Families and pet owners want their floors swept and vacuumed every day without doing it themselves. Many also want to look in on the room by phone while they are out. They need a low-priced, battery-driven robot vacuum cleaner with a camera. It works alone on hard floors and short-pile carpet, among hair and dry dust, indoors at 5 to 35 °C. It must get under sofas, clean along skirting boards, feel furniture gently and stop at stair edges. A map of the home is not required. Users empty the dust and clear hair without tools.

It charges on an existing dock with a 38 kHz beacon, whose two contacts touch the robot's underside, or directly from the charger.

The maker moulds plastic household goods and buys in motors, cells and camera modules. Assembly is by hand with screwdrivers, and moulds with many moving side cores are unwelcome.

| Need | Target or limit |
|---|---|
| Volume | 60,000 a year |
| Factory cost | at most US$50 |
| Body width and length | at most 365 mm |
| Height | at most 105 mm |
| Mass, empty | at most 3.2 kg |
| Reach beyond the body's side | at least 10 mm |
| Dust load | 0.25 kg |
| Travel speed | at least 0.25 m/s |
| Suction | 1 kPa |
| Supply and power | 14.8 V, 30 W |
| Run on one charge | 2 h |
| Push on furniture before it reacts | at most 5 N |
| Dock contacts | 87 mm apart, 53 mm behind the nose |
| Charger | 22 V, 1 A, plug 5.5 × 2.1 mm |
| Safety | IEC 60335-2-2 |

**Design reasoning**

**What the floor asks of the machine**

I take 2.85 kg as the design mass, an estimate by units. With 0.25 kg of dust the robot weighs 3.1 × 9.81 = 30 N, so a tyre carries at most 15 N. If carpet drags at 0.15 of the weight, the drive needs 4.6 N plus the friction of the brushes. A collision at 0.29 m/s brings ½ × 3.1 × 0.29² = 0.13 J. The worst electrical case is every drive jammed with hair at once.

**A round body that turns where it stands**

A square nose would clean corners better. At the 365 mm limit, though, its corners lie 258 mm from the centre, and it needs a 516 mm circle to turn. A round body with its drive wheels near the middle turns within its own width. The bumper has a radius of 165 mm and the rear skirt 162.4 mm.

For guidance, a laser turret would fit under 105 mm above a 78 mm deck, but only just. It adds a laser unit, a motor and a bearing for a map that nobody asked for. The cost limit decides for a gyroscope on the main board, wheel encoders, and touch and infrared sensors.

**Where the dust goes**

A bin above the roller would sit on a roof 43 mm high. Over a footprint of about 160 × 60 mm, 0.35 litres need 36 mm of depth, the filter 12 mm and the walls about 5 mm. That reaches 96 mm before any lid or deck. A drawer in the rear has a far larger floor, and its lid stays below 63 mm.

The roller therefore lies just ahead of the bin and throws dirt up a ramp into a port 140 × 11 mm. Air leaves the bin through foam and a pleated filter, then runs by a flat duct to the blower and out of the left side. Blower and battery stand side by side ahead of the roller. The battery is turned 12°, which swings its inner end forward, away from the blower.

The bin meets two soft TPE lips. They stand 3 mm proud in a gap of 1.7 mm, so the bin lays them over by 1.3 mm.

**Wheels that leave room for the roller**

A motor in line with the axle, inboard of the tyre, is the simplest drive. Its 27.7 mm can would cut about 2 mm into the wall of the roller chamber. I put the motor crosswise ahead of the tyre instead, with a flat gear case outboard.

Three spur stages (54:12, 44:12, 40:12) give 55:1. A 4,400 rpm motor then turns a 70 mm tyre at 80 rpm, or 0.29 m/s. The stages span 51.5 mm, just enough for the tyre's 35 mm and the motor's 13.9 mm. Each wheel has 0.22 N·m rated, which is 0.22 / 0.035 = 6.3 N of thrust, 12.6 N for both. The peak of 0.8 N·m exceeds what a tyre can grip. The tyre's mid-plane lies 1 mm from the centre of the inner axle bush, so the wheel hardly overhangs.

The gear case is also the suspension arm. Its spring is stretched 33 mm at 0.2 N/mm over 1.3 N of initial tension, and pulls 8 N. It acts 42 mm above the pivot, and the tyre touches the floor 59 mm behind it, so it presses the tyre down with 5.7 N; the arm's own weight adds about 1 N. Even if the caster took a quarter of the empty weight, each tyre would carry 10.5 N. The arms therefore rest on their upper stops and the roller keeps its height. If the belly grounds, the wheels drop 22 mm, where the spring still gives about 3 N.

**Brushes, roller and blower**

Each side brush turns on an axis 97 mm to the side of the centre line and reaches 84 mm. A 37:1 gearbox brings 5,500 rpm down to about 150. The gearbox is symmetrical in outline, so one design serves both sides. Its third screw stands near the output, where a hand pushes when a brush is put on. A brush held by a screw would need a screwdriver whenever hair is cleared. The screw therefore stays in the shaft, and the brush clips over it: the hole in the TPU hub is 3.5 mm wide and stretches by a fifth over the 4.2 mm head.

The roller runs at 6,800 / 9.75 = 697 rpm. Its rated 0.07 N·m gives 3.6 N at the bristle tips. The wheel and roller drives share one pinion and one first gear, and their trains alternate nylon and acetal.

The blower is bought complete. Its 49 mm impeller at 14,000 rpm has a tip speed of 36 m/s. At 0.65 of ρu² that makes about 1 kPa.

**A bumper that carries the eye**

A camera fixed in the shell would need a hole in the moving bumper, with a 4 mm gap for dust. I let the camera ride in the bumper, under a hood, and accept a lead that flexes. The bumper moves back 4 mm on two blades and works a switch on each side. A sprung leaf holds it forward with about 1.8 N, rising to 3.5 N at the stop, where the chassis takes the blow.

Six infrared boards look through the bumper's dark band, each with a receiver for the dock's beacon. Three more look down. The front one sees an edge at least 24 mm before the caster reaches it, which leaves 24 / 293 = 0.08 s to brake.

**Making 60,000 a year**

Shells, cases, gears and ducts are injection moulded: ABS for most, PC where it must be clear, nylon or acetal where it runs. Side cores are kept for openings that need them, such as the bumper's windows and the bin's ports; elsewhere leaning steps in the parting face form the edges. Foam seals are die cut, the leaf and charging pads stamped, and the axles cold headed. The roller rod is bar, turned at one end for its bush and grip ring.

**Power and wiring**

Four 18650 cells of 2,600 mAh give 38.5 Wh. The pack is bought with its protection board. All drives stalled draw 8.5 A, so a 10 A fuse and a transistor carry the current and the small rocker only switches the transistor. The charger works with the rocker off. One main board lies over the front third with sockets along its edges. Leads run round the mudguards, with loops at the bumper and the button so that shell and bumper lift off.

**Putting it together and opening it again**

Wheel modules, gearboxes, roller head, ducts, bin and bumper are built aside. Sensors, side drives, caster, roller head, blower and ducts go into the chassis from above or below. Wheel modules follow from below, then the leaf, board and bin. Six screws close the shell. The bumper is hung on it and trapped by a screwed strip. Battery, guard and brushes come last.

The user draws out the bin, unlatches the roller guard and pulls off the side brushes by hand. The battery takes one screw.

**Check against the brief**

Size: met. The body is 331 mm wide and 329 mm long over its rubber strip, against 365 mm, and about 93 mm high at the hood, against 105 mm. Mass: 2.85 kg is within the limit of 3.2 kg, to be confirmed by weighing. Reach: met, 181 − 165.4 = 15.6 mm, against 10 mm. Speed: 0.29 m/s at rated motor speed, against 0.25 m/s, met on hard floor and to be tested on carpet. Dock contacts: met, with pads of 23.5 × 20 mm, 86.6 mm apart and 53 mm behind the nose. Charger: the plug fits the socket; the charging circuit is to be tested.

Run time: missed at full power. 38.5 Wh / 30 W is 77 minutes; two hours need an average of 19 W, to be tested on hard floor. Full power takes 2 × 30 / 14.8 = 4.1 Ah, so the pack must have four 21700 cells of 5 Ah, which leaves nearly a fifth for ageing. It is about 6 mm taller and lifts the main board and the deck, to about 99 mm at the hood; room for its larger bay has to be worked out, and it adds mass and cost. Supply: met at 14.8 V. Power: missed by the ratings. Motors, blower and camera are rated at 29.5 W together, and the speaker's 1 W alone takes that past 30 W. The controller must slow the blower to stay within it; how far, and what suction that leaves, has to be worked out once the real draw is tested.

Dust: missed. An estimated 0.35 litres lie under the filter, enough for 0.25 kg at 0.72 kg per litre. Only about 0.19 litres, or 0.14 kg, lie below the sill of the open port, so a fuller bin may spill when drawn out. A rubber flap must close the port when the blower stops; how it opens against a full bin, and shuts on one, has to be worked out and tested. Emptying and clearing hair without tools: met for bin and roller. The side brushes clip on and pull off by hand; the clip's hold, and the pull that it takes, are to be tested. Suction, stair stops, homing on the dock, the view by phone, work at 5 to 35 °C and the safety standard are to be tested. So is the push on furniture, since switches and friction add to the leaf's 3.5 N.

Cost: not costed, so the US$50 is not shown; parts, moulding and assembly must be priced before release. The gyroscope, shared gears, common side gearbox and single main board serve it. Volume: the processes suit 60,000 a year.

Three weak spots remain. With a full bin the caster carries only about 1 N by estimate, so a steep ramp may lift the nose; a weight near the caster has to be sized for that. The roller guard runs 4 mm above the floor and will touch high sills; which sills and carpets it rides over must be found by trial, and its front edge raised if short pile stops it. No drop sensor looks behind, so it could back off a stair on to someone. The controller must therefore let it reverse only over the stretch it has just driven forward, counted by the wheel encoders, and never more than 100 mm at once: spinning tyres are counted too, but they touch the floor about 160 mm ahead of the rear edge. Two such moves in a row could still pass that, so how the controller tells spinning from travel has to be worked out. Whether 100 mm clears the dock is to be tested, and how it leaves the dock when set there by hand has to be worked out.

**A battery too small, and a port that stays open**

Neither the larger pack nor the flap is in the model that follows. Both hold up release, because they alter moulds. So does the limit on reversing, until it has been tested at a stair with spinning tyres, because people may stand below.

design.py (build123d, millimetres) builds the pieces and their assembly, and ends with product, the parts list, where each made piece names the folder of its shop programs. Its other words: bodies: what moves as one, the first standing still; joins: how the copies of a body hold; joints: a tree, each at 0 in the pose drawn; stops: copies that meet at the end of a range; couples: gears, screws, belts and cables; followers: pushed along until they touch; rolls: how it runs on the floor; springs: their two ends; cables: drawn only; order: each copy with the way it comes from, and how far; show: about six seconds of the product at work; along: threaded on before the wire is fixed; bends: pressed aside as the other moves; limbs: a latch, tab or flap that bends as part of its piece; yearly: how many are made in a year; spec: the ratings, loads, sizes and flows of such a product; drives: what moves each axis; tools: tool points with their payload. Part 1 of 4:

FILE: design.py
"""PST-A3 robot vacuum cleaner with camera. The nose points to +y; the right side is +x."""

import functools
import math

from build123d import *


SIDES, HANDS = (1, -1), {1: "right", -1: "left"}
WALL, DRAFT = 2.8, 0.6  # of the large mouldings
THIN, TAPER = 1.8, 1.2  # wall and draft of gear cases, ducts and small bosses
LEAN, STEP_LAND = 3, 0.3  # of the edges of windows, along which the halves of a mould shut on each other, and the ledge beside what stands on a step
COVE, THIN_COVE = 1.2, 0.9  # radii of the inside corners between walls
GAP = 0.25  # round a cover in its seat
GATE_ROOM, SHELL_GATE, BUMPER_GATE, FRAME_GATE = 0.6, -15.3, 8, 48  # left free for the mark of a mould's gate, and y of three such marks
TINY, SMALL, LARGE = 1.9, 2.2, 2.9  # tapping screws
PILOT = {TINY: 1.5, SMALL: 1.75, LARGE: 2.3}
CLEAR = {SMALL: 2.5, LARGE: 3.2}
BOSS = {SMALL: 5, LARGE: 6.4}
PCB, DOWEL, DOWEL_HOLE = 1.6, 1.6, 1.7  # boards, and the moulded pegs that clock them

# Body
BODY_R, NOSE_R, FLAT_R = 162.4, 150.5, 138  # rear skirt, chassis behind the bumper, flat of the belly
BELLY, CHINE, RIM = 12, 22, 24.5  # heights of the belly, of the top of its slope and of the seam
LEDGE_R, LEDGE_Y, LEDGE_Z = 157.3, -8, 22.3  # the shelves that the bumper floats on
STEP_Y, STEP_SLOPE = -8.3, 0.2  # where the skirt begins behind the bumper
TOP, SHOULDER, DECK = 78, 64, 71
PLATE_D, PLATE_T, RING_R, BROW_R = 268, 3.5, 139, 144
SHELF_Z = 65.7
POSTS, POST_TOP, POST_BORE = [(63, 125), (152, -18), (127, -72.5)], 56, 9
MOP_NOTCH = -38.5  # degrees
PANEL_AT, PANEL_W, PANEL_TOP, PANEL_R, PANEL_PITCH = -21, 28, 47, 158.2, 13
VENTS, VENT_W, VENT_Z = [-31 - 4.3 * k for k in range(8)], 3, (49, 61)
BUTTON, BUTTON_D, BEZEL_D, BUTTON_TRAVEL = (0, 69.5), 22, 30, 0.25
KEY_BOARD_Z, KEY_SCREWS, KEY_H, BUTTON_PLAY = 66.2, 17, 5, 0.4

# Bumper
BUMPER_R, BUMPER_WALL, BUMPER_TOP, BUMPER_KNEE = 165, 2.5, 82, 56
BUMPER_END, BUMPER_TRAVEL, BUMPER_ROCK = -2, 4, 0.9
LIP_R, LIP_Z, TONGUE_Z, TONGUE_TIP, TONGUE_R, TONGUE_FLARE = 152, 66, 78.8, 121.5, 15, 26
HOOD_Z, HOOD = 68, [(126, 12.6), (144, 19.9), (164, 25.8)]  # axis of the camera hood; y and radius along it
LENS_Y, LENS_Z, LENS_TILT, LENS_D, LENS_SEAT = 162, 72, 8, 34, 1.3
CAMERA_EARS, CAMERA_HOLES, CAMERA_BACK, CAMERA_FRONT = (22.5, 153), [(7.5, -7.5), (-7.5, 7.5)], -11, -2.2
BAND_R, BAND_Z, BAND_END = 163.5, (32, 51), 17
BUFFER_Z, BUFFER_R = (26.5, 30.5), 166.3
STRIP_R, STRIP_T, STRIP_SCREW_R, STRIP_SCREWS = 155, 2, 162, (1, 44.6, 80)
RIDGE_R, RIDGE_W, RIDGE_H, RIDGE_ARCS = 164.2, 0.9, 1, [(4, 43), (46, 78), (82, 98), (102, 134), (137, 176)]
BLADE_R, BLADE_AT, BLADE_T, BLADE_L, BUMPER_STOPS = 154, 58, 3, 14, (56, 72)  # the bumper's two guides
LEAF_T, LEAF_W, LEAF_Y, LEAF_Z, LEAF_FLAT, LEAF_ARM, LEAF_ANGLE = 0.3, 6.5, 149, 48, 9, 30, 16
LEAF_TAB, LEAF_NECK, LEAF_BEND, LEAF_TIP, LEAF_SCREW = 10, 1.5, 1.2, (40, 3), (0, 139)
LEAF_PRELOAD, LEAF_PEG, LEAF_TAIL = 8, 4.5, 7  # each arm is bent 8 degrees (4 mm, 1 N) further forward than it sits
BUMP_AT, BUMP_R, BUMP_Z = 66.5, 152.6, 26.7

# Sensors, pads, speaker and board
DROPS = [(150.5, 90, -1), (152.5, 35.5, 1), (152.5, 144.5, -1)]  # radius, angle, side of the screw
DROP_L, DROP_W, DROP_SCREW, DROP_Z, DROP_EYES, DROP_FLANGE = 28, 8.5, 19, 18.5, 7.5, 1.2
DROP_LAMP, DROP_PEG, MASK_WALL, DROP_COVE = 9.4, -14, 1.1, 0.6  # lamp and receiver stand outside their lenses, so that their beams cross at the floor
EYES, EYE_Z, EYE_L, EYE_W, EYE_SCREW = [(154, 11.5), (152, 52), (152, 72.5)], 34, 29, 9, (-3.6, 0)  # radius and angle
EYE_FIN, FIN_T, FIN_BACK, FIN_H = 5.7, 1.4, 1.2, 9.5  # the light barrier between lamp and receiver, which also clocks the board
PAD, PAD_L, PAD_W, PAD_CORNER, PAD_T, PAD_TAB, PAD_BEND, PAD_FOLD = (43.3, 113.3), 23.5, 20, 2, 0.46, 5, 0.5, 2.5
SPEAKER, SPEAKER_D, SPEAKER_Z = (131, -52), 28, 21.7
GRILLE, GRILLE_PITCH, GRILLE_ROWS = (133.5, -51.5), 2.7, (7, 6, 5, 2)
BOARD_X, BOARD_Y, BOARD_Z = 70, (54, 128), 59.5
BOARD_SCREWS = [(20, 113), (-20, 113), (52, 72), (-3, 80)]
PARTITION, BOARD_RESTS = 2.6, [(-52, 73), (52, 111), (-52, 111)]
PARTITIONS = {  # their ends, by their height
    55: [((-69, 73), (-9, 73)), ((-52, 73), (-52, 111)), ((-32, 73), (-32, 111)), ((-52, 92), (-32, 92)), ((-52, 111), (-24, 111)), ((52, 73), (52, 111)), ((32, 77), (32, 111)), ((32, 94), (52, 94)), ((52, 111), (24, 111))],
    46: [((14, 8), (14, 43)), ((-8, 8), (20, 8)), ((-8, 23), (68, 23)), ((-112, -66), (-112, -37))],
    34: [((110, -66), (110, -37))],
}
TRAY_R, TRAY_TOP, TRAY_ARC = 154, 60, (-38, -29.5)  # the wall inside the skirt
PLUG_Z, PLUG_IN, LONG_PLUGS = BOARD_Z + PCB + 2.4, 2.5, {"battery": 9, "roller": 9}
PLUGS = {  # mouths of the main board's sockets, and the way that they face
    **{name: ((x, BOARD_Y[0]), -90) for name, x in (("right lift", 65), ("right side eye", 56.5), ("switch", 48), ("battery", 37), ("roller", 26), ("socket", 16), ("speaker", 8), ("fan", -26), ("left side eye", -56.5), ("left lift", -65))},
    **{f"{hand} {name}": ((s * BOARD_X, y), 90 - 90 * s) for s, hand in HANDS.items() for name, y in (("wheel", 71), ("drop", 84), ("brush", 92), ("corner eye", 100.5))},
    **{name: ((x, BOARD_Y[1]), 90) for name, x in (("right bump", 30), ("right front eye", 21), ("front drop", 11), ("camera", 0), ("pads", -11), ("left front eye", -21), ("left bump", -30))},
    "key": ((-44, 77), 0),
}
KEY_PLUG, EYE_PLUG, PLUG_H = (-KEY_SCREWS - 4, 7.5), (EYE_FIN, -1.85), 3.6

# Battery
BATTERY, BATTERY_TURN, HATCH_L, HATCH_W, HATCH_SCREW = (24.6, 59.6), -12, 82, 49, (0, 31.5)
CELL_D, PACK_L, PACK_X, BAY_L, BAY_W, BAY_TOP, HATCH_HOOKS = 18.5, 70, -4, 71.2, 38.2, 52.6, 22
PACK_PLUG, PACK_PLUG_Z = (34.5, -12), (8, 28)

# Caster
CASTER, CASTER_WELL, CASTER_ROOF, CASTER_TRAIL = (0, 118), 50.5, 35, 8.5
CASTER_D, CASTER_W, CASTER_END, CUP_TOP = 24, 22, 17, 18.5
CUP_RECESS, CUP_RECESS_Z = (18.5, -7.5), 9  # half width and back of the flat round the roller
STEM_D, STEM_Z, STEM_COLLAR, COLLAR_R, STEM_TOP = 4, 26, 33, 3.4, 56.5
STEM_BUSHES, STEM_SOCKET, SMALL_BUSH = (34, 49), 12, 8  # sintered bushes 4 x 8 x 4
STEM_GROOVE, GRIP_D, GRIP_CORD, GRIP_W = 53.2, 3, 0.8, 1.3

# Wheels; places on the arm are (y, z)
AXLE, TRACK, TYRE_D, TYRE_W, HUB_D, TREADS = (1, 35), 111, 70, 19, 54, 30
TYRE_STRETCH, TYRE_ROOM, TYRE_KEYS, TYRE_KEY = 0.55, 2.5, 6, (3, 1.2)  # on the radius, where fitting adds 0.4 to the tread; keys on each half of the rim, their width and height
PIVOT, PIVOT_X, PIVOT_PRESS, PIVOT_RUN, PIVOT_BOSS, SWING = (60, 21), (97, 123.1), 2.96, 3.1, 7, 21
ARM_X, ARM_SPLIT, ARM_W, ARM_RISE, ARM_R, ARM_NOSE, CRADLE_R = 121.3, 12.2, 18, 9, 17.4, 16.4, 15.9
WHEEL_STAGES = [(0.7, 12, 40), (0.6, 12, 44), (0.5, 12, 54)]  # module and teeth, from the axle to the motor
PLANES = [(2.2, 3), (5.7, 4), (10.2, 5.5)]  # start and width of the three gear planes, from the motor's face
SHIFT, BACKLASH, PIN_D, PIN_PRESS, PIN_RUN = 0.3, 0.16, 2, 1.98, 2.12
AXLE_D, AXLE_HEX, AXLE_HEAD, BUSHES, BUSH_L, AXLE_FLOAT = 5, 8, 3, (-11.3, -2.2), 4, 0.2
TIP_D, HUB_GRIP, CLIP_D, CLIP_T, CLIP_LAND = 4, 8.1, 3.2, 0.6, 1.2  # the knurled tip passes the bushes freely; E-clip DIN 6799
HORN, HORN_T, HORN_HOLE, FINGER, SPRING_POST, SPRING_Z, SPRING_SEAT = (53.5, 64.5), 3, 2.2, (58, 66.5), (127, -14), 66, 4.4
SPRING_D, SPRING_WIRE, SPRING_COILS = 6, 0.6, 42  # 0.2 N/mm and 1.3 N of initial tension: 6.8 N on a tyre that carries 10.4 N
WELL_X, WELL_Y, HOOD_ROOF = (83.2, 98.6, 122.6, 140.4), (-37.8, -19, 29.8, 70), 56.8
MUDGUARD_X, MUDGUARD_Y, MUDGUARD_T = (99.6, 131), (-30, 27.6), 1.6
FRAME_X, FRAME_Y, FRAME_SCREWS = 72, (28, 38.5, 43.7, 74.5), [(85, 70), (79.4, 34.2)]
LIFT_SWITCH, SWITCH_PINS, SWITCH_T, LEVER_L, LEVER_FREE, LEVER_SWING = (110, 34.5), 3.25, 5.8, 12.8, 16, 15
MOTOR_D, MOTOR_PITCH, MOTOR_WALL, WHEEL_MOTOR_L, ROLLER_MOTOR_L = 27.7, 8, 1.5, 32.6, 37.8  # 365 and 385 motors

# Side brushes
BRUSH, BRUSH_R, BRUSH_HUB, BRUSH_ARM, BRUSH_Z = (97, 98), 84, 27, 32, (3.4, 5.2, 7.8)
BRUSH_SLANT, BRUSH_KNEE = 7, 18  # from this radius on, arms and tufts point down to the floor
BRUSH_NECK, BRUSH_HOLE = 3.4, 3.5  # the hub's hole stretches over the head of the screw under the neck, so that the brush pushes on and pulls off
DOME, DOME_R, DOME_Z = (92, 89), 29, 9
SIDE_STAGE, SIDE_FLOOR, SIDE_LID, SIDE_R = (0.5, 12, 40), 15, 27.5, 12.7
SIDE_PLANES, SIDE_EARS, SIDE_SHAFT, SIDE_SQUARE = (17.2, 20.6, 24), [(-33, 15.5), (-33, -15.5)], 7, 4.6
BRUSH_EARS = [(9.5, -13), (9.5, 13)]  # one gearbox serves both sides: the rear ear is screwed down against a push on the brush's shaft, the front one lies on the ledge
SIDE_MOTOR_D, SIDE_MOTOR_L, SIDE_MOTOR_PITCH, SIDE_MOTOR_TURN = 32, 19.5, 8.5, 60  # 500 motor

# Roller and its drive
ROLLER, ROLLER_R, CORE_D, ROLLER_X = (-31, 19.5), 19.5, 13, (-79, 77)
TUFTS, TUFT_PITCH, TUFT_TWIST = 23, 6.4, 17
TUFT_D, TUFT_DEPTH = 1.7, 2.8  # the holes that the tufts are stapled into, without the drill's point
ROD_D, ROD_X, ROD_GROOVE, PEG_SQUARE, BLOCK, BLOCK_X = 4, (-91, 86.5), -88.6, 6, 14, (-93.6, -82.6)
GUARD_X, GUARD_Y, GUARD_Z, MOUTH_X, MOUTH_Y = (-96, 82), (-67, -4), 4, (-78.5, 76), (-51, -10)
GUARD_SCREWS, GUARD_SCREW_Y, LATCH_X, LATCH_W, GUARD_TABS = (-65.4, -21.8, 21.8, 65.4), -58, 44, 29, (-45, 55)
LATCH_LEAF, LATCH_GAP, LATCH_CROWN, GUARD_NOTCH = 21.3, (-62.4, -60.6), 22.1, 15.6  # the latches' width, and the inside of their bend
BARB_X, BARB_Z, BARB, RAMP_GAP = 9.3, 12.5, 0.8, 1.5
CHAMBER_X, CHAMBER_R, BULKHEAD = 80, 21.3, (-66.2, -64)
HOUSING_EARS, HOUSING_EAR_Z, LUG_R, DRIVE_NOTCH = [(30, 2), (-68, 2), (89.5, -54), (-103, -54)], 21.4, 3.7, 15.3
DRIVE_X, DRIVE_W, DRIVE_SPLIT, DRIVE_EAR, TROUGH_D = 82.4, 13.3, 9, (73, -33), 23.6
ROLLER_STAGES, ROLLER_WAYS = [(0.6, 44, 26), (0.6, 12, 44), (0.5, 12, 54)], (75, 25, 0)

# Air way
DIRT_PORT, AIR_PORT = (70, 28, 39), (45, 51, 59)  # half width, from and to z
LIP_H, LIP_FLARE, LIP_T = 3, 2.5, 1  # the gaskets that the bin meets
BLOWER, BLOWER_R, BLOWER_Z, OUTLET = (-46, 24), 29, (26.7, 45.7), (-83, 5)
BLOWER_EARS, SLEEVE_L = [(-52, 58.5), (-15, 9), (-87, 20.3)], 4
DUCT_Z, DUCT_TOP, DUCT_REST, FOAM, FOAM_WEB = 47.5, 61, (-135, -50), 2.5, 3
INLET_EARS, EXHAUST_EARS = [(-55, -54), (35, -31)], [(-68, -46), (-68, -31)]

# Dust bin
BIN_X, BIN_WING, BIN_FLAT, BIN_WALL = 111.9, (-106, 30), 134, 2.5
BIN_Y = BULKHEAD[0] - 1.7  # the bin lays the lips of its gaskets over by 1.3, with 4 N in all
RAIL_RAMP, BAY_CORNER = 4.5, 5  # lead-in of the rails and of the bay's sides
BIN_RAIL, BIN_RIM, LID_Z, BIN_TOP, BIN_TRAVEL = 44.2, 46.3, 47.3, 62.6, 125
HINGE, KNUCKLES, KNUCKLE_TIP, LID_OPEN = (-64.7, 47.2), (97, 103, 109), (3.2, 2.4), 100
FILTER_X, FILTER_Y, FILTER_Z, FILTER_GAP, FILTER_PITCH = 62, (-126, -72.5), (38.5, 50.3), 1.8, 39
TOWER_X, TOWER_Y, CATCH_Y, CATCH_TRAVEL, CATCH_Z = 16.5, -141.5, -155.5, 4, 40
NOSE_X, NOSE_L, KEEPER_PLAY, NOSE_DRAW, FINGER_Y = (10.7, 13.3), 7, 0.3, 0.5, -150.5  # the catch's noses, and the back of its finger pocket
NOTCH_Y, THUMB_W, THUMB_Z = -135, 16, 58.6  # the lid round the tower, and the channel for a thumb in the tower's roof
SNAP_W, SNAP_T, SNAP_FOOT, SNAP_TAB, SNAP_BARB, SNAP_SWING = 14, 1.3, 1.5, 8, 0.8, 8.5  # the lid's latch
CATCH_SPRING = 8.6, 0.6, 7, 26  # outside, wire, coils, free length
COVER, COVER_SCREW, COVER_PEG, COVER_SEAT, COVER_T = [(26.5, -133.5), (40, -160)], (0, -151.5), (15.2, -140), 22, 1.6


# Places

def polar(r, angle, at=(0, 0)):
    return at[0] + r * math.cos(math.radians(angle)), at[1] + r * math.sin(math.radians(angle))


def heading(a, b):
    return math.degrees(math.atan2(b[1] - a[1], b[0] - a[0]))


def turn(point, angle, at=(0, 0)):
    """A point given in a frame that stands at `at` and is turned by angle."""
    return polar(math.hypot(*point), heading((0, 0), point) + angle, at)


def swung(point):
    """Where a point of the arm lies when the wheel has dropped."""
    return turn((point[0] - PIVOT[0], point[1] - PIVOT[1]), SWING, PIVOT)


def both(*points):
    return [(s * x, y) for s in SIDES for x, y in points]


def fan(angles):
    return [*angles, *(180 - a for a in angles)]


def train(start, stages, ways):
    """Centres of a gear train from its output to its motor, and the angle of a tooth at each."""
    centres, angles = [start], [0]
    for (module, driver, driven), way in zip(stages, ways):
        centres.append(polar(module * (driver + driven) / 2, way, centres[-1]))
        angles.append(way + 180 - (180 + (angles[-1] - way) * driven) / driver)
    return centres, angles


FLOOR = BELLY + WALL
WHEEL_TRAIN, WHEEL_TEETH = train(AXLE, WHEEL_STAGES, [ARM_RISE] * 3)
ROLLER_TRAIN, ROLLER_TEETH = train(ROLLER, ROLLER_STAGES, ROLLER_WAYS)
SIDE_TRAIN, SIDE_TEETH = train((0, 0), [SIDE_STAGE] * 3, (150, 270, 150))
ARM_SCREWS = [turn(p, ARM_RISE, AXLE) for p in ((24, -19.3), (34, 19.1), (61, -16.2), (-5, 19.2))]
DRIVE_SCREWS = [polar(18.9, 135, ROLLER_TRAIN[1]), polar(18.9, 45, ROLLER_TRAIN[3]), polar(18.9, -75, ROLLER_TRAIN[3])]
STRIP_HOLES = [polar(STRIP_SCREW_R, a) for a in fan(STRIP_SCREWS)]
DROP_FRAMES = [(polar(r, a), a + 90 * way) for r, a, way in DROPS]
DROP_HOLES = [turn((DROP_SCREW, 0), a, at) for at, a in DROP_FRAMES]
BLADE_ENDS = [turn((BLADE_R, s * (BLADE_L - BLADE_T) / 2), BLADE_AT) for s in SIDES]
SWITCH_SEATS = [(LIFT_SWITCH, 0, HOOD_ROOF + WALL), (polar(BUMP_R, BUMP_AT), BUMP_AT - 90, BUMP_Z)]
EYE_FRAMES = [(polar(r, 90 + s * (a - 90)), s * (a - 90)) for s in SIDES for r, a in EYES]
EYE_HOLES = [turn(EYE_SCREW, a, at) for at, a in EYE_FRAMES]
SIDE_HOLES = [turn(p, 90 - 90 * s, (s * BRUSH[0], BRUSH[1])) for s in SIDES for p in SIDE_EARS]
DOME_HOLES = both(turn(BRUSH_EARS[0], 0, BRUSH))
KEY_HOLES = [(s * KEY_SCREWS, BUTTON[1]) for s in SIDES]
LEAF_SEAT = LEAF_Z + LEAF_W / 2 + LEAF_NECK + LEAF_BEND
LEAF_PEGS = [(0, LEAF_SCREW[1] + s * LEAF_PEG) for s in SIDES]
AXLE_JOURNAL = sum(PLANES[2]) - AXLE_HEAD - BUSHES[0] + AXLE_FLOAT
AXLE_GROOVE = -AXLE_JOURNAL - HUB_GRIP - CLIP_T - 0.05, -AXLE_JOURNAL - HUB_GRIP
AXLE_L = CLIP_LAND - AXLE_GROOVE[0]
SPRING_FREE = (SPRING_COILS + 1) * SPRING_WIRE + 2 * (SPRING_D - 2 * SPRING_WIRE)  # inside its hooks
SNAP_Y, SNAP_Z = TOWER_Y + 0.4, THUMB_Z - BIN_WALL  # back of the lid's latch, and its keeper
ROOF = ROLLER[1] + CHAMBER_R
LENS = Plane((0, LENS_Y, LENS_Z), (-1, 0, 0), (0, *polar(1, LENS_TILT)))
TUFT_SPOTS = [((k - TUFTS // 2) * TUFT_PITCH - 1, row - abs(k - TUFTS // 2) * TUFT_TWIST) for row in (0, 180) for k in range(TUFTS)]


# Sketches

def via(x, y):
    """The middle point of an arc in an outline."""
    return x, y, "arc"


def vault(r, rim, apex):
    """The arc of a spherical cap in (r, z), from its rim to the axis."""
    radius = (r ** 2 + (apex - rim) ** 2) / (2 * (apex - rim))
    return (r, rim), via(r / 2, apex - radius * (1 - math.sqrt(1 - (r / 2 / radius) ** 2))), (0, apex)


def rounded(sketch, radius, *near):
    """The sketch with the corners nearest to these points rounded."""
    with BuildSketch() as result:
        add(sketch)
        fillet([result.vertices().sort_by_distance((*p, 0))[0] for p in near], radius)
    return result.sketch


def outline(*points):
    """A closed outline through corners (x, y), rounded corners (x, y, radius) and arcs via(x, y)."""
    with BuildSketch() as shape:
        with BuildLine():
            for a, b, c in zip(points, points[1:] + points[:1], points[2:] + points[:2]):
                if "arc" in b:
                    ThreePointArc(a[:2], b[:2], c[:2])
                elif "arc" not in a:
                    Line(a[:2], b[:2])
        make_face()
        for x, y, radius in (p for p in points if len(p) == 3 and "arc" not in p and p[2] > 0):
            fillet(shape.vertices().sort_by_distance((x, y, 0))[0], radius)
    return shape.sketch


def rect(x0, x1, y0, y1, r=0):
    return outline((x0, y0, r), (x1, y0, r), (x1, y1, r), (x0, y1, r))


def oblong(length, width, r=0, at=(0, 0), angle=0):
    return placed(rect(-length / 2, length / 2, -width / 2, width / 2, r), at, angle)


def symmetric(*points):
    """An outline from its right half."""
    return outline(*points, *((-p[0], *p[1:]) for p in points[::-1]))


def disc(d, *centres):
    with BuildSketch() as shape:
        with Locations(*(centres or [(0, 0)])):
            Circle(d / 2)
    return shape.sketch


def hexagon(across):
    return outline(*(polar(across / math.sqrt(3), a) for a in range(0, 360, 60)))


def hull(*circles):
    """The tight outline round circles (centre, radius), listed anticlockwise."""
    normals = [heading(a, b) - math.degrees(math.acos((ra - rb) / math.dist(a, b))) for (a, ra), (b, rb) in zip(circles, circles[1:] + circles[:1])]
    points = []
    for (at, r), a, b in zip(circles, normals[-1:] + normals, normals):
        points += [polar(r, a, at), via(*polar(r, a + (b - a) % 360 / 2, at)), polar(r, b, at)]
    return outline(*points)


def slot(a, b, width):
    return hull((a, width / 2), (b, width / 2))


def placed(sketch, at=(0, 0), angle=0):
    return sketch.moved(Location((*at, 0), angle))


def handed(sketch):
    """A sketch of the right side, and its twin on the left."""
    return [sketch, sketch.mirror(Plane.YZ)]


def bent(t, *legs):
    """The section of a strip that runs along +x: lengths, and bends (angle, inner radius) toward +y."""
    at, way, under, over = (0, 0), 0, [(0, 0)], [(0, t)]
    for leg in legs:
        if isinstance(leg, tuple):
            angle, r = leg[0], (leg[1] + t if leg[0] > 0 else -leg[1])
            centre = polar(r, way + 90, at)
            under.append(via(*polar(r, way - 90 + angle / 2, centre)))
            over.append(via(*polar(r - t, way - 90 + angle / 2, centre)))
            way += angle
            at = polar(r, way - 90, centre)
        else:
            at = polar(leg, way, at)
        under.append(at)
        over.append(polar(t, way + 90, at))
    return outline(*under, *over[::-1])


@functools.cache
def teeth(module, count, shift):
    """An involute spur gear, 20 degrees, with a tooth on +x."""
    pitch, pressure = module * count / 2, math.radians(20)
    base, tip, root = pitch * math.cos(pressure), pitch + module * (1 + shift), pitch - module * (1.25 - shift)
    involute = lambda a: math.tan(a) - a
    half = lambda r: math.degrees((math.pi / 2 + 2 * shift * math.tan(pressure) - BACKLASH / 2) / count + involute(pressure) - involute(math.acos(min(base / r, 1))))
    foot = max(base, root)
    middle, points = (foot + tip) / 2, []
    for a in (360 * k / count for k in range(count)):
        flank = lambda s: [polar(root, a + s * half(foot))] * (foot > root) + [polar(foot, a + s * half(foot)), via(*polar(middle, a + s * half(middle))), polar(tip, a + s * half(tip))]
        points += flank(-1) + flank(1)[::-1]
    return outline(*points)


# Features

def prism(sketches, z0, z1, slope=DRAFT):
    """Sketches extruded from z0 to z1, narrowing on the way by the draft; a negative one widens them."""
    start, solids = Plane((0, 0, z0), z_dir=(0, 0, z1 - z0)), []
    for face in (f for s in (sketches if isinstance(sketches, list) else [sketches]) for f in s.faces()):
        solid = Solid.extrude(face.translate((0, 0, z0)), (0, 0, z1 - z0))
        sides = [f for f in solid.faces() if abs(f.normal_at().Z) < 0.5]
        solids.append(solid.draft(sides, start, slope) if slope else solid)
    return solids


def pad(sketches, z0, z1, slope=DRAFT):
    add(prism(sketches, z0, z1, slope))


def pocket(sketches, z0, z1, slope=DRAFT):
    add(prism(sketches, z0, z1, slope), mode=Mode.SUBTRACT)


def trim(sketches, z0, z1, slope=DRAFT):
    add(prism(sketches, z0, z1, slope), mode=Mode.INTERSECT)


def gate_room(at, angle=0, width=4):
    """A nick for the gate mark on the edge of the piece beside it"""
    return oblong(2 * GATE_ROOM, width, 0, at, angle)


def leaning(sketches, z0, z1):
    """What cuts a window from its end at z0, and widens toward its open side."""
    return prism(sketches, z0, z1, -LEAN)


def rounded_pocket(sketches, z0, z1, radius, slope=DRAFT):
    """A pocket from its mouth at z0, with round corners between its walls and at its floor."""
    cut([s.fillet(radius, s.edges().filter_by(lambda edge: not level((edge @ 0.5).Z, z0))) for s in prism(sketches, z0, z1, slope)])


def inside_corners(part, where):
    """The edges in which two faces of a part meet in a sharp inside corner, chosen by their middle (x, y, z)."""
    chosen, met, corners = {edge for edge in part.edges() if where(*edge @ 0.5)}, {}, []
    for face in part.faces():
        for edge in (e for e in face.edges() if e in chosen):
            normal = face.normal_at(edge @ 0.5)
            if edge in met and met[edge].cross(normal).dot(edge % 0.5) > 0.9:
                corners.append(edge)
            met[edge] = normal
    return corners


def cove(body, radius, where):
    fillet(inside_corners(body.part, where), radius)


def level(z, *heights):
    return any(abs(z - height) < 0.01 for height in heights)


def holes(d, centres, z0, z1):
    cut(pins(d, centres, z0, z1))


def cut(*tools):
    """Several lists of solids, taken away in one feature."""
    add([solid for tool in tools for solid in tool], mode=Mode.SUBTRACT)


def join(*bodies):
    add([solid for body in bodies for solid in body])


def pins(d, centres, z0, z1):
    return prism(disc(d, *centres), z0, z1, 0)


def pilots(screw, centres, face, floor):
    """Cored holes for tapping screws."""
    return prism(disc(PILOT[screw] + 0.08, *centres), face, floor, 0.75)


def bosses(*sets):
    """Screw bosses. A set is (screw, centres, root, face, floor of the pilot hole)."""
    join(*(prism(disc(BOSS[screw] + abs(face - root) / 50, *centres), root, face) for screw, centres, root, face, _ in sets))
    cut(*(pilots(screw, centres, face, floor) for screw, centres, _, face, floor in sets))


def along_x(sketch, x0, x1):
    """A section in (y, z), extruded along x."""
    return [s.moved(Plane.YZ.location) for s in prism(sketch, x0, x1, 0)]


def along_y(sketch, y0, y1, slope=0):
    """A section in (x, z), extruded along y."""
    return [s.moved(Plane.XZ.location) for s in prism(sketch, -y0, -y1, slope)]


def turned(*profile, at=(0, 0), start=-90, arc=360):
    """A profile in (r, z), revolved about an upright axis."""
    with BuildPart() as body:
        revolve(outline(*profile).moved(Location((0, 0, 0), start) * Plane.XZ.location), Axis.Z, arc)
    return body.part.moved(Location((*at, 0)))


def mirrored(piece, plane):
    with BuildPart() as twin:
        add(mirror(piece, plane, mode=Mode.PRIVATE))
    return twin.part


# Chassis

def plan(r, corner, t):
    """The body from above, t inside its wall: radius r behind the bumper, stepping out to the skirt."""
    step = lambda x: (x, STEP_Y - t + STEP_SLOPE * (BODY_R - x))
    shape = disc(2 * (r - t)) + symmetric(step(130), step(175), (175, -175))
    return rounded(shape, corner + t, *both(step(r - t)))


def drop_collars(t=0):
    """What stands round each drop sensor and its screw."""
    collar = oblong(DROP_L + 3.4 + 2 * t, DROP_W + 3.4 + 2 * t, 2.5 + t) + slot((0, 0), (DROP_SCREW, 0), 5.6 + 2 * t)
    return [placed(collar, at, angle) for at, angle in DROP_FRAMES]


def side_bulges(t):
    """The side gearboxes where they reach the rim, t outside their walls."""
    return handed(slot(BRUSH, turn(SIDE_TRAIN[1], 0, BRUSH), 2 * (SIDE_R + t)))


def dish(flat, t):
    """All that lies above the belly and its slope, t inside the wall."""
    return turned((0, BELLY + t), (flat - 0.2 * t, BELLY + t), (BODY_R - t, CHINE + 0.67 * t), (BODY_R - t, TOP), (0, TOP), start=90 if flat == BIN_FLAT else -90)


@functools.cache
def belly(t):
    """The chassis as a full body, t inside its wall."""
    with BuildPart() as body:
        add(dish(FLAT_R, t))
        dome = (0, DOME_Z + t), (DOME_R - 6 - 0.3 * t, DOME_Z + t, 12 - t), (DOME_R + 1.5 - t, BELLY + 1.5 + 0.6 * t), (DOME_R + 3 - t, RIM + 2), (0, RIM + 2)
        add([turned(*dome, at=p) for p in both(DOME)])
        pad([rect(-29.5 + t, 29.5 - t, 110, 149 - t, 9 - t), *handed(rect(56.5 + t, 100, 90, 150))], RIM + 2, BELLY + t, 6)  # flats at the caster and the front screws
        bulges = side_bulges(WALL + 0.5 - t) + drop_collars() * (t == 0)
        trim(plan(NOSE_R, 5, t) + bulges, RIM + t, 0, 1)
    return body.part


def standing(*solids):
    """Walls and posts, ended inside the floor that they stand on."""
    outside = prism(disc(400), 0, LEDGE_Z + 1, 0)[0] - belly(1)
    return [s for solid in solids for s in (solid - outside).solids()]


def roots(*solids):
    """What rounds the roots of walls and posts on the flat of the floor."""
    domes, feet = prism(disc(2 * DOME_R + 3, *both(DOME)), RIM, BELLY), []
    for solid in solids:
        box = solid.bounding_box()
        foot = (solid & prism(disc(400), FLOOR - 1, FLOOR + 2 * COVE, 0)[0]) + prism(rect(box.min.X - 2, box.max.X + 2, box.min.Y - 2, box.max.Y + 2), FLOOR - 1, FLOOR, 0)
        feet += (foot.fillet(COVE, inside_corners(foot, lambda x, y, z: level(z, FLOOR))) - domes).solids()
    return [s for foot in feet for s in (foot & belly(1)).solids()]


def well(t=0):
    """The right wheel well."""
    (motor, inner, step, outer), (tyre, arm, back, front) = WELL_X, WELL_Y
    inner += t / 5  # thinner beside the roller
    return outline((inner - t, tyre - t, 2 + t), (step + t, tyre - t, 2 + t), (step + t, arm - t), (outer + t, arm - t, 2 + t), (outer + t, front + t, 1.5 + t),
                   (motor + 6.3 - t / 2, front + t), (motor + 4 - t / 2, front - 3.8 + t), (motor - t, front - 4.8 + t), (motor - t, back - t), (inner - t, back - t))


def frame_plan(t=0):
    """The right wheel frame, which closes the front of its well."""
    back, lip, step, front = FRAME_Y
    return outline((FRAME_X - t, back - t, 9 + t), (WELL_X[1] + 3 * t, back - t), (WELL_X[1] + 3 * t, lip - t), (WELL_X[3] + t, lip - t), (WELL_X[3] + t, step - t),
                   (BODY_R, step - t), (BODY_R, front - 2.5 + t), (126, front - 2.5 + t), (120, front + t), (FRAME_X - t, front + t, 9 + t))


def bin_plan(t=0, reach=0):
    """The bin from above, t inside its wall; with reach, the bay that it slides in."""
    (wing_y, wing), side = BIN_WING, BIN_X - t
    corner = side, wing_y - 0.58 * t
    shape = symmetric((side, BIN_Y - t, 1 if reach else max(3 - t, 2)), (*corner, BAY_CORNER + t), polar(30, -wing, corner), (side + 26, -180))
    return shape & disc(2 * (BODY_R - 0.1 - t + reach))


def hatch_plan(t=0):
    return oblong(HATCH_L + 2 * t, HATCH_W + 2 * t, 5 + t) + slot((0, 15), HATCH_SCREW, 9 + 2 * t)


def on_battery(sketch):
    return placed(sketch, BATTERY, BATTERY_TURN)


def battery_bay(t):
    """The room for the pack, and for its plug at one end; t outside."""
    x, y = PACK_PLUG
    return on_battery(oblong(BAY_L + 2 * t, BAY_W + 2 * t, 1.8 + t, (PACK_X, 0)) + rect(x - 10, x + 5 + t, -BAY_W / 2 - t, y + 7 + t, 1.8 + t))


def bumper_room(d):
    """Where the bumper's screw columns go when it is pushed in."""
    return [slot((x, y), (x, y - BUMPER_TRAVEL), d) for x, y in STRIP_HOLES]


def trough(d, beyond, top):
    """The bulge under the roller drive, or its hollow."""
    end = DRIVE_X + DRIVE_W + beyond
    return [along_x(disc(d, ROLLER), DRIVE_X - 3, end + 1)[0] & prism(rect(0, end, -60, 0), top, 0)[0]]


def beside_guard(front, top):
    """The room over the guard's opening, out into the bin's bay."""
    return leaning(rect(GUARD_X[0] - 1.5, GUARD_X[1] + 1.5, BIN_Y - 6, front), FLOOR, top)


def arc_wall(r, start, end, t=PARTITION):
    side = lambda r, a, b: (polar(r, a), via(*polar(r, (a + b) / 2)), polar(r, b))
    return outline(*side(r, start, end), *side(r - t, end, start))


def on_eyes(sketch):
    return [placed(sketch, at, angle) for at, angle in EYE_FRAMES]


def switch_holes(end):
    """One hole of each microswitch: at end 1 its screw, at end -1 its peg."""
    return [both(turn((end * SWITCH_PINS, 0), angle, at)) for at, angle, _ in SWITCH_SEATS]

@functools.cache
def make_chassis():
    posts, hatch_screw = both(*POSTS), turn(HATCH_SCREW, BATTERY_TURN, BATTERY)
    hood_top, caster_top, bay_top = HOOD_ROOF + WALL, CASTER_ROOF + WALL, BAY_TOP + WALL
    with BuildPart() as chassis:
        add(belly(0))
        add(belly(WALL), mode=Mode.SUBTRACT)
        knock_stops = [disc(2 * (BUMPER_R - BUMPER_WALL) - 0.1, (0, -BUMPER_TRAVEL)) & r for r in handed(rect(*BUMPER_STOPS, 0, BUMPER_R))]
        pad((disc(2 * LEDGE_R) & rect(-BODY_R, BODY_R, LEDGE_Y, BODY_R)) + knock_stops - disc(2 * NOSE_R - 2.6) - side_bulges(1.5) - bumper_room(6), LEDGE_Z, RIM, 0)

        # Hoods, wells, posts and partitions
        ties = [rect(-11, 11, 141.5, 146), *handed(oblong(4, 8, 0, polar(NOSE_R - 3.5, heading((0, 0), POSTS[0])), heading((0, 0), POSTS[0])))]
        ties += handed(rect(BIN_X, BIN_X + 12, BIN_WING[0] - 9, BIN_WING[0] + 2.5) & disc(2 * BODY_R - 3))
        rails = [rect(x + s * 0.8, s * (BIN_X + 3), BIN_WING[0] - 0.5, BIN_Y + 2.9) for s, x in zip(SIDES, GUARD_X[::-1])]
        collars = prism([f & disc(2 * LEDGE_R - 2) for f in handed(frame_plan(GAP + 2))], DOME_Z, RIM)
        hatch_collar = prism(on_battery(hatch_plan(2.2)), FLOOR - 1, FLOOR + 2, 0)
        wells = [*prism(handed(well(WALL)), BELLY, hood_top), *prism(rails, BELLY, BIN_RAIL), *prism(disc(CASTER_WELL + 4, CASTER), BELLY, caster_top, 1)]
        partitions = [p for top, walls in PARTITIONS.items() for a, b in walls for p in prism(oblong(math.dist(a, b), PARTITION, 0, ((a[0] + b[0]) / 2, (a[1] + b[1]) / 2), heading(a, b)), FLOOR - 1, top)]
        partitions += prism(disc(4.4, *BOARD_RESTS), FLOOR - 1, BOARD_Z)
        add(standing(*collars, *prism(drop_collars(-0.2) + ties, DOME_Z, RIM)))
        add(standing(*wells, *prism(disc(SPEAKER_D + 3.6, SPEAKER) + rect(118, 125, -41, -36), BELLY, RIM - 0.5), *prism(disc(POST_BORE + 4, *posts), BELLY, POST_TOP + 1, 1.2)))
        join(prism(handed(well(WALL) - disc(2 * LEDGE_R - 3)), LEDGE_Z, RIM, 0), hatch_collar, prism(battery_bay(2.3), FLOOR, bay_top), trough(28, 1.8, BELLY + 1))
        join(partitions, standing(*prism(oblong(2, 12, 0, DUCT_REST), BELLY, DUCT_Z), *prism(handed(arc_wall(TRAY_R, *TRAY_ARC)), BELLY, TRAY_TOP)))
        fillet([e for e in inside_corners(chassis.part, lambda x, y, z: math.hypot(x, y) < FLAT_R) if e.bounding_box().size.Z > 15], COVE)  # where walls meet
        for root in roots(*collars, *hatch_collar, *wells, *partitions):
            add(root)

        # Their hollows
        tyre, spring = (AXLE[0] - 30.5, AXLE[0] + 30), (MUDGUARD_X[1], AXLE[0] + 4)  # the roof is open over the tyre, and under the spring where that dips
        roof_opening = outline((WELL_X[1] + 0.7, tyre[0]), (WELL_X[2] - 0.2, tyre[0]), (WELL_X[2] - 0.2, spring[1]), spring, (spring[0], 22), (WELL_X[3] - 0.6, 22), (WELL_X[3] - 0.6, WELL_Y[3] - 1.2),
                               (WELL_X[0] + 7.5, WELL_Y[3] - 1.2), (WELL_X[0] + 5, WELL_Y[3] - 4.8), (WELL_X[0] + 1, WELL_Y[3] - 6), (WELL_X[0] + 1, 39.5), (118, 39.5), (118, tyre[1]), (WELL_X[1] + 0.7, tyre[1]))
        cut(prism(handed(well()), 0, HOOD_ROOF, DRAFT * 0.9), prism(handed(frame_plan(GAP) + gate_room((FRAME_X, FRAME_GATE))), DOME_Z - 1, LEDGE_Z), prism(handed(roof_opening), HOOD_ROOF - 1, hood_top + 1, 0))
        cut(prism(disc(POST_BORE, *posts), BELLY - 1, POST_TOP - 2.5, 1.2), pins(CLEAR[LARGE], posts, POST_TOP - 3, POST_TOP + 1), pins(BOSS[LARGE] + 0.3, posts, POST_TOP, POST_TOP + 2),
            prism(disc(CASTER_WELL, CASTER), BELLY - 1, CASTER_ROOF, 1), pins(SPEAKER_D + 0.3, [SPEAKER], SPEAKER_Z, RIM + 4), [prism(disc(SPEAKER_D - 3, SPEAKER), RIM, BELLY)[0] & belly(WALL)])
        hook_slots = [on_battery(oblong(11, 6, 0, (s * HATCH_HOOKS, 3 - GAP - HATCH_W / 2))) for s in SIDES]
        hook_seats = [on_battery(oblong(11, 6, 0, (s * HATCH_HOOKS, -1 - HATCH_W / 2))) for s in SIDES]
        bay_wall = on_battery(oblong(HATCH_L, BAY_W + 4.8))
        bay = prism(battery_bay(0), FLOOR - 1, BAY_TOP)[0]
        cut([bay.fillet(COVE, bay.edges().group_by(Axis.Z)[-1])])
        cut(prism(on_battery(hatch_plan(GAP) + gate_room((-HATCH_L / 2, 0))), BELLY - 1, FLOOR - 0.2, 0), prism([s - bay_wall for s in hook_slots], BELLY, FLOOR + 2.2, 0),
            prism(hook_seats, FLOOR, FLOOR + 2.2, 0), prism(on_battery(oblong(8, 11, 1, PACK_PLUG)), BAY_TOP - 1, bay_top + 1, 0))
        cut(prism([oblong(DROP_L + 0.3, DROP_W + 0.3, 1.2, at, angle) for at, angle in DROP_FRAMES], RIM + 1, DOME_Z - 1, -DRAFT), trough(TROUGH_D, 0.3, FLOOR + 1))
        cut(*(prism(bin_plan(-0.3, 10), RIM, z, -DRAFT) for z in (5, BIN_RAIL + 1)), prism(rect(GUARD_X[0] - GAP, GUARD_X[1] + GAP, BIN_Y - 1, GUARD_Y[1] + GAP), 5, FLOOR + 1, 0))
        cut(beside_guard(BIN_Y + 5, BIN_RAIL + 1))
        pocket(oblong(6.8, 7, 0, (BODY_R, SHELL_GATE)), RIM - GATE_ROOM, RIM + 1, -LEAN)  # room for the top shell's gate mark
        mouth = BIN_WING[0] - 1
        cut(along_x(outline((mouth, BIN_RAIL - RAIL_RAMP / 2), (mouth + RAIL_RAMP + 1, BIN_RAIL + 0.5), (mouth, BIN_RAIL + 0.5)), -BIN_X - 4, BIN_X + 4))  # ramps up to the rails

        # Openings and marks in the belly
        grille = [turn((row * GRILLE_PITCH, (k - (n - 1) / 2) * GRILLE_PITCH), PANEL_AT, GRILLE) for row, n in enumerate(GRILLE_ROWS) for k in range(n)]
        cut(pins(11.2, both(BRUSH), DOME_Z - 1, BELLY), pins(1.5, grille, BELLY - 1, SPEAKER_Z), pins(4, both((126.5, -26.5)), BELLY - 1, BELLY + 0.5), pins(3, both((78, 101)), DOME_Z - 1, DOME_Z + 0.5),
            prism([oblong(PAD_TAB + 0.6, 1.4, 0, (x, y + s * (PAD_W / 2 + 0.7))) for x, y in both(PAD) for s in SIDES], BELLY - 1, FLOOR + 1, 0),
            prism([oblong(2.4, 3.6, 0, polar(BODY_R, a), a) for a in fan([MOP_NOTCH])], BELLY, RIM + 1, 0),
            [s - belly(0.4) for s in prism(handed(slot((WELL_X[3] + 0.8, -1.5), (NOSE_R - 0.8, -5.2), 0.7)), BELLY - 1, CHINE, 0)])
        cut(prism(rect(GUARD_X[1], GUARD_X[1] + 3, BIN_Y - 1, GUARD_Y[0] + 12), BELLY - 1, BELLY + 0.6, 0),  # step beside the guard
            prism(on_battery(slot(HATCH_SCREW, (0, HATCH_SCREW[1] + 3), 9)), BELLY - 1, BELLY + 1.5, 0))  # nail notch at the hatch's tab

        # Bosses, pins, stops and rests
        join(prism(handed(rect(ARM_X + 3, ARM_X + 15, AXLE[0] - 1, AXLE[0] + 1)), HOOD_ROOF, AXLE[1] + ARM_R + 0.35, 1),  # upper stops of the arms
             prism(disc(BOSS[SMALL] + 4, hatch_screw), FLOOR, FLOOR + 3.4, 2), prism(disc(BOSS[SMALL], hatch_screw), FLOOR, FLOOR + 9),
             prism(disc(STEM_SOCKET, CASTER), caster_top - 1, STEM_BUSHES[1] + BUSH_L), pins(STEM_SOCKET, [CASTER], CASTER_ROOF + 1, STEM_BUSHES[0]),
             prism(slot(*LEAF_PEGS, DOWEL + 1), caster_top - 1, LEAF_SEAT), pins(DOWEL, LEAF_PEGS, LEAF_SEAT - 1, LEAF_SEAT + 1.2),
             prism(on_eyes(slot((EYE_FIN, -0.8), (EYE_FIN, EYE_W / 2 - 1.3), 2.6)), RIM - 1, EYE_Z), prism(on_eyes(slot((EYE_FIN, FIN_BACK + FIN_T / 2), (EYE_FIN, (EYE_W - FIN_T) / 2), FIN_T)), EYE_Z, EYE_Z + FIN_H),
             prism(disc(4.4, *switch_holes(1)[0]), HOOD_ROOF + 1, HOOD_ROOF - 1.6), prism(handed(oblong(11.5, 4.6, 2, *SWITCH_SEATS[1][:2])), RIM - 1, BUMP_Z),  # seats of the microswitches
             *(pins(TINY, pegs, z - 1, z + 3) for pegs, (*_, z) in zip(switch_holes(-1), SWITCH_SEATS)))
        cut(*(pilots(TINY, centres, z, z - 4.6) for centres, (*_, z) in zip(switch_holes(1), SWITCH_SEATS)))
        bosses((SMALL, both(*FRAME_SCREWS), RIM - 1, LEDGE_Z + 8, LEDGE_Z - 1), (SMALL, EYE_HOLES, RIM - 1, EYE_Z, RIM),
               (SMALL, DROP_HOLES[:1], RIM - 0.5, RIM + DROP_FLANGE, RIM - 4.2), (SMALL, DROP_HOLES[1:], RIM - 0.5, RIM + DROP_FLANGE, FLOOR + 1),
               (SMALL, SIDE_HOLES, FLOOR - 1, SIDE_LID - 3, FLOOR + 1), (LARGE, HOUSING_EARS, FLOOR - 1, HOUSING_EAR_Z, FLOOR - 1.4), (LARGE, BLOWER_EARS, FLOOR - 1, BLOWER_Z[0] - 1.5, FLOOR),
               (SMALL, DOME_HOLES, DOME_Z + WALL - 1, SIDE_LID - 3, DOME_Z + WALL),
               (SMALL, BOARD_SCREWS[:2], caster_top - 1, BOARD_Z, caster_top + 2), (SMALL, BOARD_SCREWS[2:], bay_top - 1, BOARD_Z, bay_top - 1.4),
               (SMALL, [LEAF_SCREW], caster_top - 1, LEAF_SEAT, caster_top), (LARGE, both(SPRING_POST), hood_top - 1, SPRING_Z - 0.5, HOOD_ROOF + 0.9))
        pad(disc(SPRING_SEAT, *both(SPRING_POST)) - disc(PILOT[LARGE] + 0.08, *both(SPRING_POST)), SPRING_Z - 0.5, SPRING_Z + 0.5, 0)  # holds the spring's hook until its screw is in
        cut(pins(7, [hatch_screw], BELLY, FLOOR + 1.2), pins(PILOT[SMALL], [hatch_screw], BELLY, FLOOR + 7.8), prism(disc(SMALL_BUSH - 1.2, CASTER), STEM_BUSHES[1] + 1, STEM_COLLAR))
        for mouth, way in ((STEM_BUSHES[0], 1), (STEM_BUSHES[1] + BUSH_L, -1)):  # seats of the caster's bushes, with a lead-in
            cut(pins(SMALL_BUSH - 0.08, [CASTER], mouth, mouth + way * BUSH_L), prism(disc(SMALL_BUSH - 0.08, CASTER), mouth + way * 1.2, mouth, -10))
        cove(chassis, COVE, lambda x, y, z: level(z, CASTER_ROOF) and STEM_SOCKET < math.dist((x, y), CASTER) < CASTER_WELL / 2 or level(z, caster_top) and math.dist((x, y), CASTER) < STEM_SOCKET)
        cove(chassis, COVE, lambda x, y, z: level(z, FLOOR) and any(math.dist((x, y), ear) < BOSS[LARGE] for ear in HOUSING_EARS))
    return chassis.part


@functools.cache
def arm_bevel(x0, x1):
    """What bevels a wheel frame under the dropped arm"""
    lip = FRAME_Y[1] - 0.5
    return along_x(outline((lip, FLOOR + 0.7), (lip + 8, FLOOR + 4.2), (lip, FLOOR + 4.2)), x0, x1)


def make_right_wheel_frame():
    stop = swung(WHEEL_TRAIN[3])
    with BuildPart() as frame:
        add(belly(0))
        add(belly(WALL), mode=Mode.SUBTRACT)
        trim(frame_plan(), LEDGE_Z, 0)
        add(standing(*prism([rect(90, 119, FRAME_Y[3] - 3, FRAME_Y[3] - 1), disc(7.8, *FRAME_SCREWS)], DOME_Z, LEDGE_Z)))
        add(standing(*prism(rect(ARM_X - 9, ARM_X - 1, stop[0] - 1, stop[0] + 1), BELLY, stop[1] - CRADLE_R)))  # lower stop of the arm
        lug = outline((PIVOT[0] - 7, DOME_Z), (PIVOT[0] + 7, DOME_Z), (PIVOT[0] + 3.4, PIVOT[1] + 3.6, 2.5), (PIVOT[0] - 3.4, PIVOT[1] + 3.6, 2.5))
        for x in (PIVOT_X[0] - 1.7, PIVOT_X[1] + 1.7):
            add(standing(along_x(lug, x - 2, x + 2)[0] & prism(oblong(3.1, 20, 0, (x, PIVOT[0])), DOME_Z, RIM + 2)[0]))
        add(along_x(disc(PIVOT_PRESS, PIVOT), PIVOT_X[0] - 5, PIVOT_X[1] + 5), mode=Mode.SUBTRACT)
        pocket(disc(4.7, *FRAME_SCREWS), LEDGE_Z - 1.6, DOME_Z - 1, -TAPER)
        holes(CLEAR[SMALL], FRAME_SCREWS, BELLY, RIM)
        cut(arm_bevel(ARM_X + 9, WELL_X[3]))
    return frame.part


def make_left_wheel_frame():
    return mirrored(make_right_wheel_frame(), Plane.YZ)


def make_battery_hatch():
    with BuildPart() as hatch:
        pad(hatch_plan(), FLOOR - 0.2, BELLY, 0)
        pocket(oblong(64, 32, 1), BELLY - 1, BELLY + 0.2, 0)  # seat of the rating label
        pad(disc(6.7, HATCH_SCREW), FLOOR - 1, FLOOR + 1.2, 0)
        holes(4.7, [HATCH_SCREW], BELLY - 1, BELLY + 2)
        holes(CLEAR[SMALL], [HATCH_SCREW], BELLY, FLOOR + 2)
        edge = -HATCH_W / 2
        hook = outline((edge + 1.6, FLOOR - 1), (edge + 1.5, FLOOR + 0.7), (edge + 0.5, FLOOR + 1.7), (edge - 2.2, FLOOR + 1.7), (edge - 2.2, FLOOR + 0.6), (edge - 1.4, FLOOR + 0.1), (edge, FLOOR + 0.1), (edge, FLOOR - 1))
        add([h for s in SIDES for h in along_x(hook, s * HATCH_HOOKS - 5, s * HATCH_HOOKS + 5)])
    return hatch.part


def make_battery_pad():
    with BuildPart() as foam:
        pad(oblong(56, 14, 2, (PACK_X, 0)), 0, 1.5, 0)
    return foam.part


def make_charging_pad(folded=True):
    rise, fold = WALL - 2 * PAD_BEND, math.pi / 2 * (PAD_BEND + PAD_T / 2)
    tail = (rise, (90, PAD_BEND), PAD_FOLD) if folded else (rise + fold + PAD_FOLD,)
    with BuildPart() as plate:
        pad(oblong(PAD_L, PAD_W, PAD_CORNER), 0, PAD_T, 0)
        tab = along_x(bent(PAD_T, PAD_W / 2, (90, PAD_BEND), *tail), -PAD_TAB / 2, PAD_TAB / 2)[0]
        add([tab, tab.rotate(Axis.Z, 180)])
    return plate.part


def make_drop_window():
    with BuildPart() as window:
        pad(oblong(DROP_L + 0.1, DROP_W + 0.1, 1.1), RIM, DROP_Z, 1)
        pad(oblong(DROP_L + 2.4, DROP_W + 2, 2), RIM, RIM + DROP_FLANGE, 0)
        rounded_pocket(oblong(DROP_L - 2.4, DROP_W - 2.4), RIM + 2, DROP_Z + 1.2, DROP_COVE, 1)
        pocket(gate_room((DROP_L / 2 - 1.3, 0), 0, 2.6), RIM + 0.1, RIM + 2, 0)
        add([turned(*vault(3, DROP_Z + 0.1, DROP_Z - 0.9), (0, DROP_Z + 0.1), at=p) for p in both((DROP_EYES, 0))])  # lenses
        pad(disc(DOWEL, (DROP_PEG, 0)), RIM + DROP_FLANGE, RIM + DROP_FLANGE + PCB, 0)  # clocks the board
    return window.part


def make_drop_mask():
    floor, top, length, width = DROP_Z + 1.2, RIM + DROP_FLANGE - 0.05, DROP_L - 2.6, DROP_W - 2.6
    half, end = width / 2 - MASK_WALL, length / 2 - MASK_WALL
    with BuildPart() as mask:  # black: lamp and receiver each have a chamber, open only toward its lens
        pad(oblong(length, width, DROP_COVE + 0.2), top, floor, 1)
        fillet(mask.edges().group_by(Axis.Z)[0], DROP_COVE)
        pocket([rect(-3.6, 3.6, -half, half, 0.5), *handed(rect(3.6 + 1.2, end, -half, half, 0.5))], top, floor + MASK_WALL, 1)
        pocket([oblong(4.4, 3.2, 1.4, p) for p in both((DROP_EYES, 0))], floor, floor + MASK_WALL + 0.1, 0)
    return mask.part


# Top shell

def crown(t):
    """The top shell as a full body of revolution, t inside its wall."""
    deck = [(0, TOP - PLATE_T), (PLATE_D / 2 + 0.2, TOP - PLATE_T), (PLATE_D / 2 + 0.3, TOP), (RING_R, TOP)] if t == 0 else [(0, DECK), (PLATE_D / 2 + 0.3 + t, DECK), (PLATE_D / 2 + 0.6 + t, TOP - 0.6 - t), (RING_R, TOP - 0.6 - t)]
    return turned(*deck, via(152, 74 - 1.2 * t), (BODY_R - 0.4 - t, SHOULDER - 0.4 * t), (BODY_R - t + 0.01 * t, RIM - t), (0, RIM - t))


def at_panel(sketch):
    """From radius and offset along the rim at the switch panel."""
    return placed(sketch, angle=PANEL_AT)


def blade_slots(width):
    """What the bumper's blades sweep when it is pushed in; their front ends hold it against its leaf."""
    (a, b), front, back = BLADE_ENDS, -0.21, -BUMPER_TRAVEL - 0.2
    return handed(hull(*(((x, y + shift), width / 2) for (x, y), shift in ((b, front), (a, front), (a, back), (b, back)))))


def mudguards():
    """Walls from the deck down to the wheel wells, which keep grit from the board and wires from tyres and springs."""
    (x0, x1), (y0, y1), t = MUDGUARD_X, MUDGUARD_Y, MUDGUARD_T
    return handed(rect(x0 - t, x1 + t, y0 - t, y1 + t, 1 + t) - rect(x0, x1, y0, y1, 1) - rect(TRACK + 7, x1 + 2 * t, 22, y1 + 2 * t))


def vents(start=-170):
    return [v for y in VENTS for v in along_x(rect(y - VENT_W / 2, y + VENT_W / 2, *VENT_Z), start, -145)]


def skirt_windows():
    """The mouth of the bin's bay, the notch of the switch panel and the grooves of the mop's clips; their sides lean"""
    grooves = [prism(oblong(12, 3.7, 0, polar(BODY_R, a), a), RIM - 1, BIN_RAIL, LEAN)[0] & prism(oblong(10, 6, 0, polar(BODY_R + 3.9, a), a), RIM - 1, BIN_RAIL)[0] for a in fan([MOP_NOTCH])]
    return (leaning(rect(-BIN_X - 7.4, BIN_X + 7.4, -166, -100), BIN_TOP + 0.4, RIM - 1) + leaning(at_panel(rect(150, 166, -PANEL_W / 2 - 0.2, PANEL_W / 2 + 0.2)), PANEL_TOP + 0.1, RIM - 1) + grooves)


def shelf_plan(t):
    """The shelf that the bumper's lip rides on, t outside its edge; it ends short of the skirt."""
    ends = plan(BROW_R, 14, t - 4.8) - rect(1 - NOSE_R - 2 * t, NOSE_R - 1 + 2 * t, -BODY_R, BODY_R)
    return (disc(2 * (LEDGE_R + t)) & rect(-BODY_R, BODY_R, STEP_Y, BODY_R)) - ends


def camera_room():
    return leaning(rect(-14, 14, 140.2, BODY_R), SHELF_Z - 3, TOP + 1)


@functools.cache
def make_top_shell():
    with BuildPart() as hollow:
        add(crown(WALL))
        trim(plan(BROW_R, 14, WALL), TOP, BELLY, -1)
    with BuildPart() as shell:
        add(crown(0))
        trim(plan(BROW_R, 14, 0), TOP + 0.5, BELLY, -1)
        add(hollow.part, mode=Mode.SUBTRACT)
        cut(leaning(symmetric((NOSE_R - 1 + 2 * STEP_LAND, -12), (NOSE_R - 1 + 2 * STEP_LAND, BODY_R)), SHELF_Z - WALL, RIM - 1))  # open behind the bumper
        pad(shelf_plan(0) - plan(BROW_R, 14, 1) - bumper_room(7) - rect(-21, 21, 148, BODY_R), SHELF_Z - WALL, SHELF_Z, 0)
        pad(blade_slots(BLADE_T + 3.4), SHELF_Z - WALL, SHELF_Z - 6.3, TAPER)  # blind guides of the bumper's blades
        pocket(blade_slots(BLADE_T + 0.4), SHELF_Z, SHELF_Z - 4.5)
        cut(camera_room(), skirt_windows(), vents())
        pocket(disc(BUTTON_D + 4.2, BUTTON), TOP, DECK - 1)
        pocket(rect(-5, 5, PLATE_D / 2 - 3.5, PLATE_D / 2), TOP - PLATE_T, TOP - PLATE_T - GATE_ROOM, LEAN)  # room for the top plate's gate mark
        pocket(rect(PLUGS["roller"][0][0] - 5, PLUGS["battery"][0][0] + 7, BOARD_Y[0] - 4, BOARD_Y[0] + 16.5, 1), DECK - 1, DECK + 1.7)  # room for the latches of two plugs
        cut(*(along_x(disc(TYRE_D + 2 * TYRE_ROOM, AXLE), s * (TRACK - 11), s * (TRACK + 11)) for s in SIDES))  # room over the tyres

        # Bosses and ribs
        grooves = [at_panel(outline((PANEL_R - 4.2, s * 14.6), (PANEL_R - 1.8, s * 14.6), (PANEL_R - 1.8, s * 17.8), (161, s * 17.8), (161, s * 20), (PANEL_R - 4.2, s * 20))) for s in SIDES]
        under = crown(1) & prism(plan(BROW_R, 14, 0.4), TOP, BELLY)[0]
        add([s & under for s in prism(grooves, TOP - 6, 36)])
        add([s & under for s in prism(disc(BOSS[LARGE] + 0.4, *both(*POSTS)), TOP - 2, POST_TOP)])
        for (x, y), floor in zip(POSTS, (72, 69.5, 73)):
            cut(pilots(LARGE, both((x, y)), POST_TOP, floor))
        ribs = [rect(x - 0.8, x + 0.8, -math.sqrt(150 ** 2 - x * x), BULKHEAD[1]) for x in (-104, -40, 40, 104)] + [rect(-104, 104, y - 0.8, y + 0.8) for y in (-72, -100)]
        add([s & under for s in prism([*ribs, rect(-TOWER_X, TOWER_X, -BODY_R, CATCH_Y - KEEPER_PLAY)], TOP - 3, BIN_TOP + 0.4)])
        add([s & under for s in prism(handed(rect(BIN_X + 3.6, BIN_X + 6.4, BIN_WING[0], BULKHEAD[1])), TOP - 3, BIN_RIM + 0.5)])  # sides of the bin's bay
        pad(mudguards(), DECK + 1, HOOD_ROOF + WALL + 0.4)
        pad(oblong(14, 1.6, 0, BLOWER) + oblong(1.6, 14, 0, BLOWER), DECK + 1, BIN_TOP)
        bosses((SMALL, KEY_HOLES, DECK + 1, KEY_BOARD_Z + PCB, DECK + 2.4))
        cove(shell, COVE, lambda x, y, z: y > 0 and RING_R < math.hypot(x, y) < BROW_R and -1 < z - (TOP - 0.6 - WALL) < -0.02)  # inside the brow
        cove(shell, COVE, lambda x, y, z: level(z, SHELF_Z) and abs(math.hypot(x, y) - BROW_R) < 1)
    return shell.part


def make_top_plate():
    with BuildPart() as plate:
        pad(disc(PLATE_D) - disc(BUTTON_D + 4.2, BUTTON), 0, PLATE_T, 1)
    return plate.part
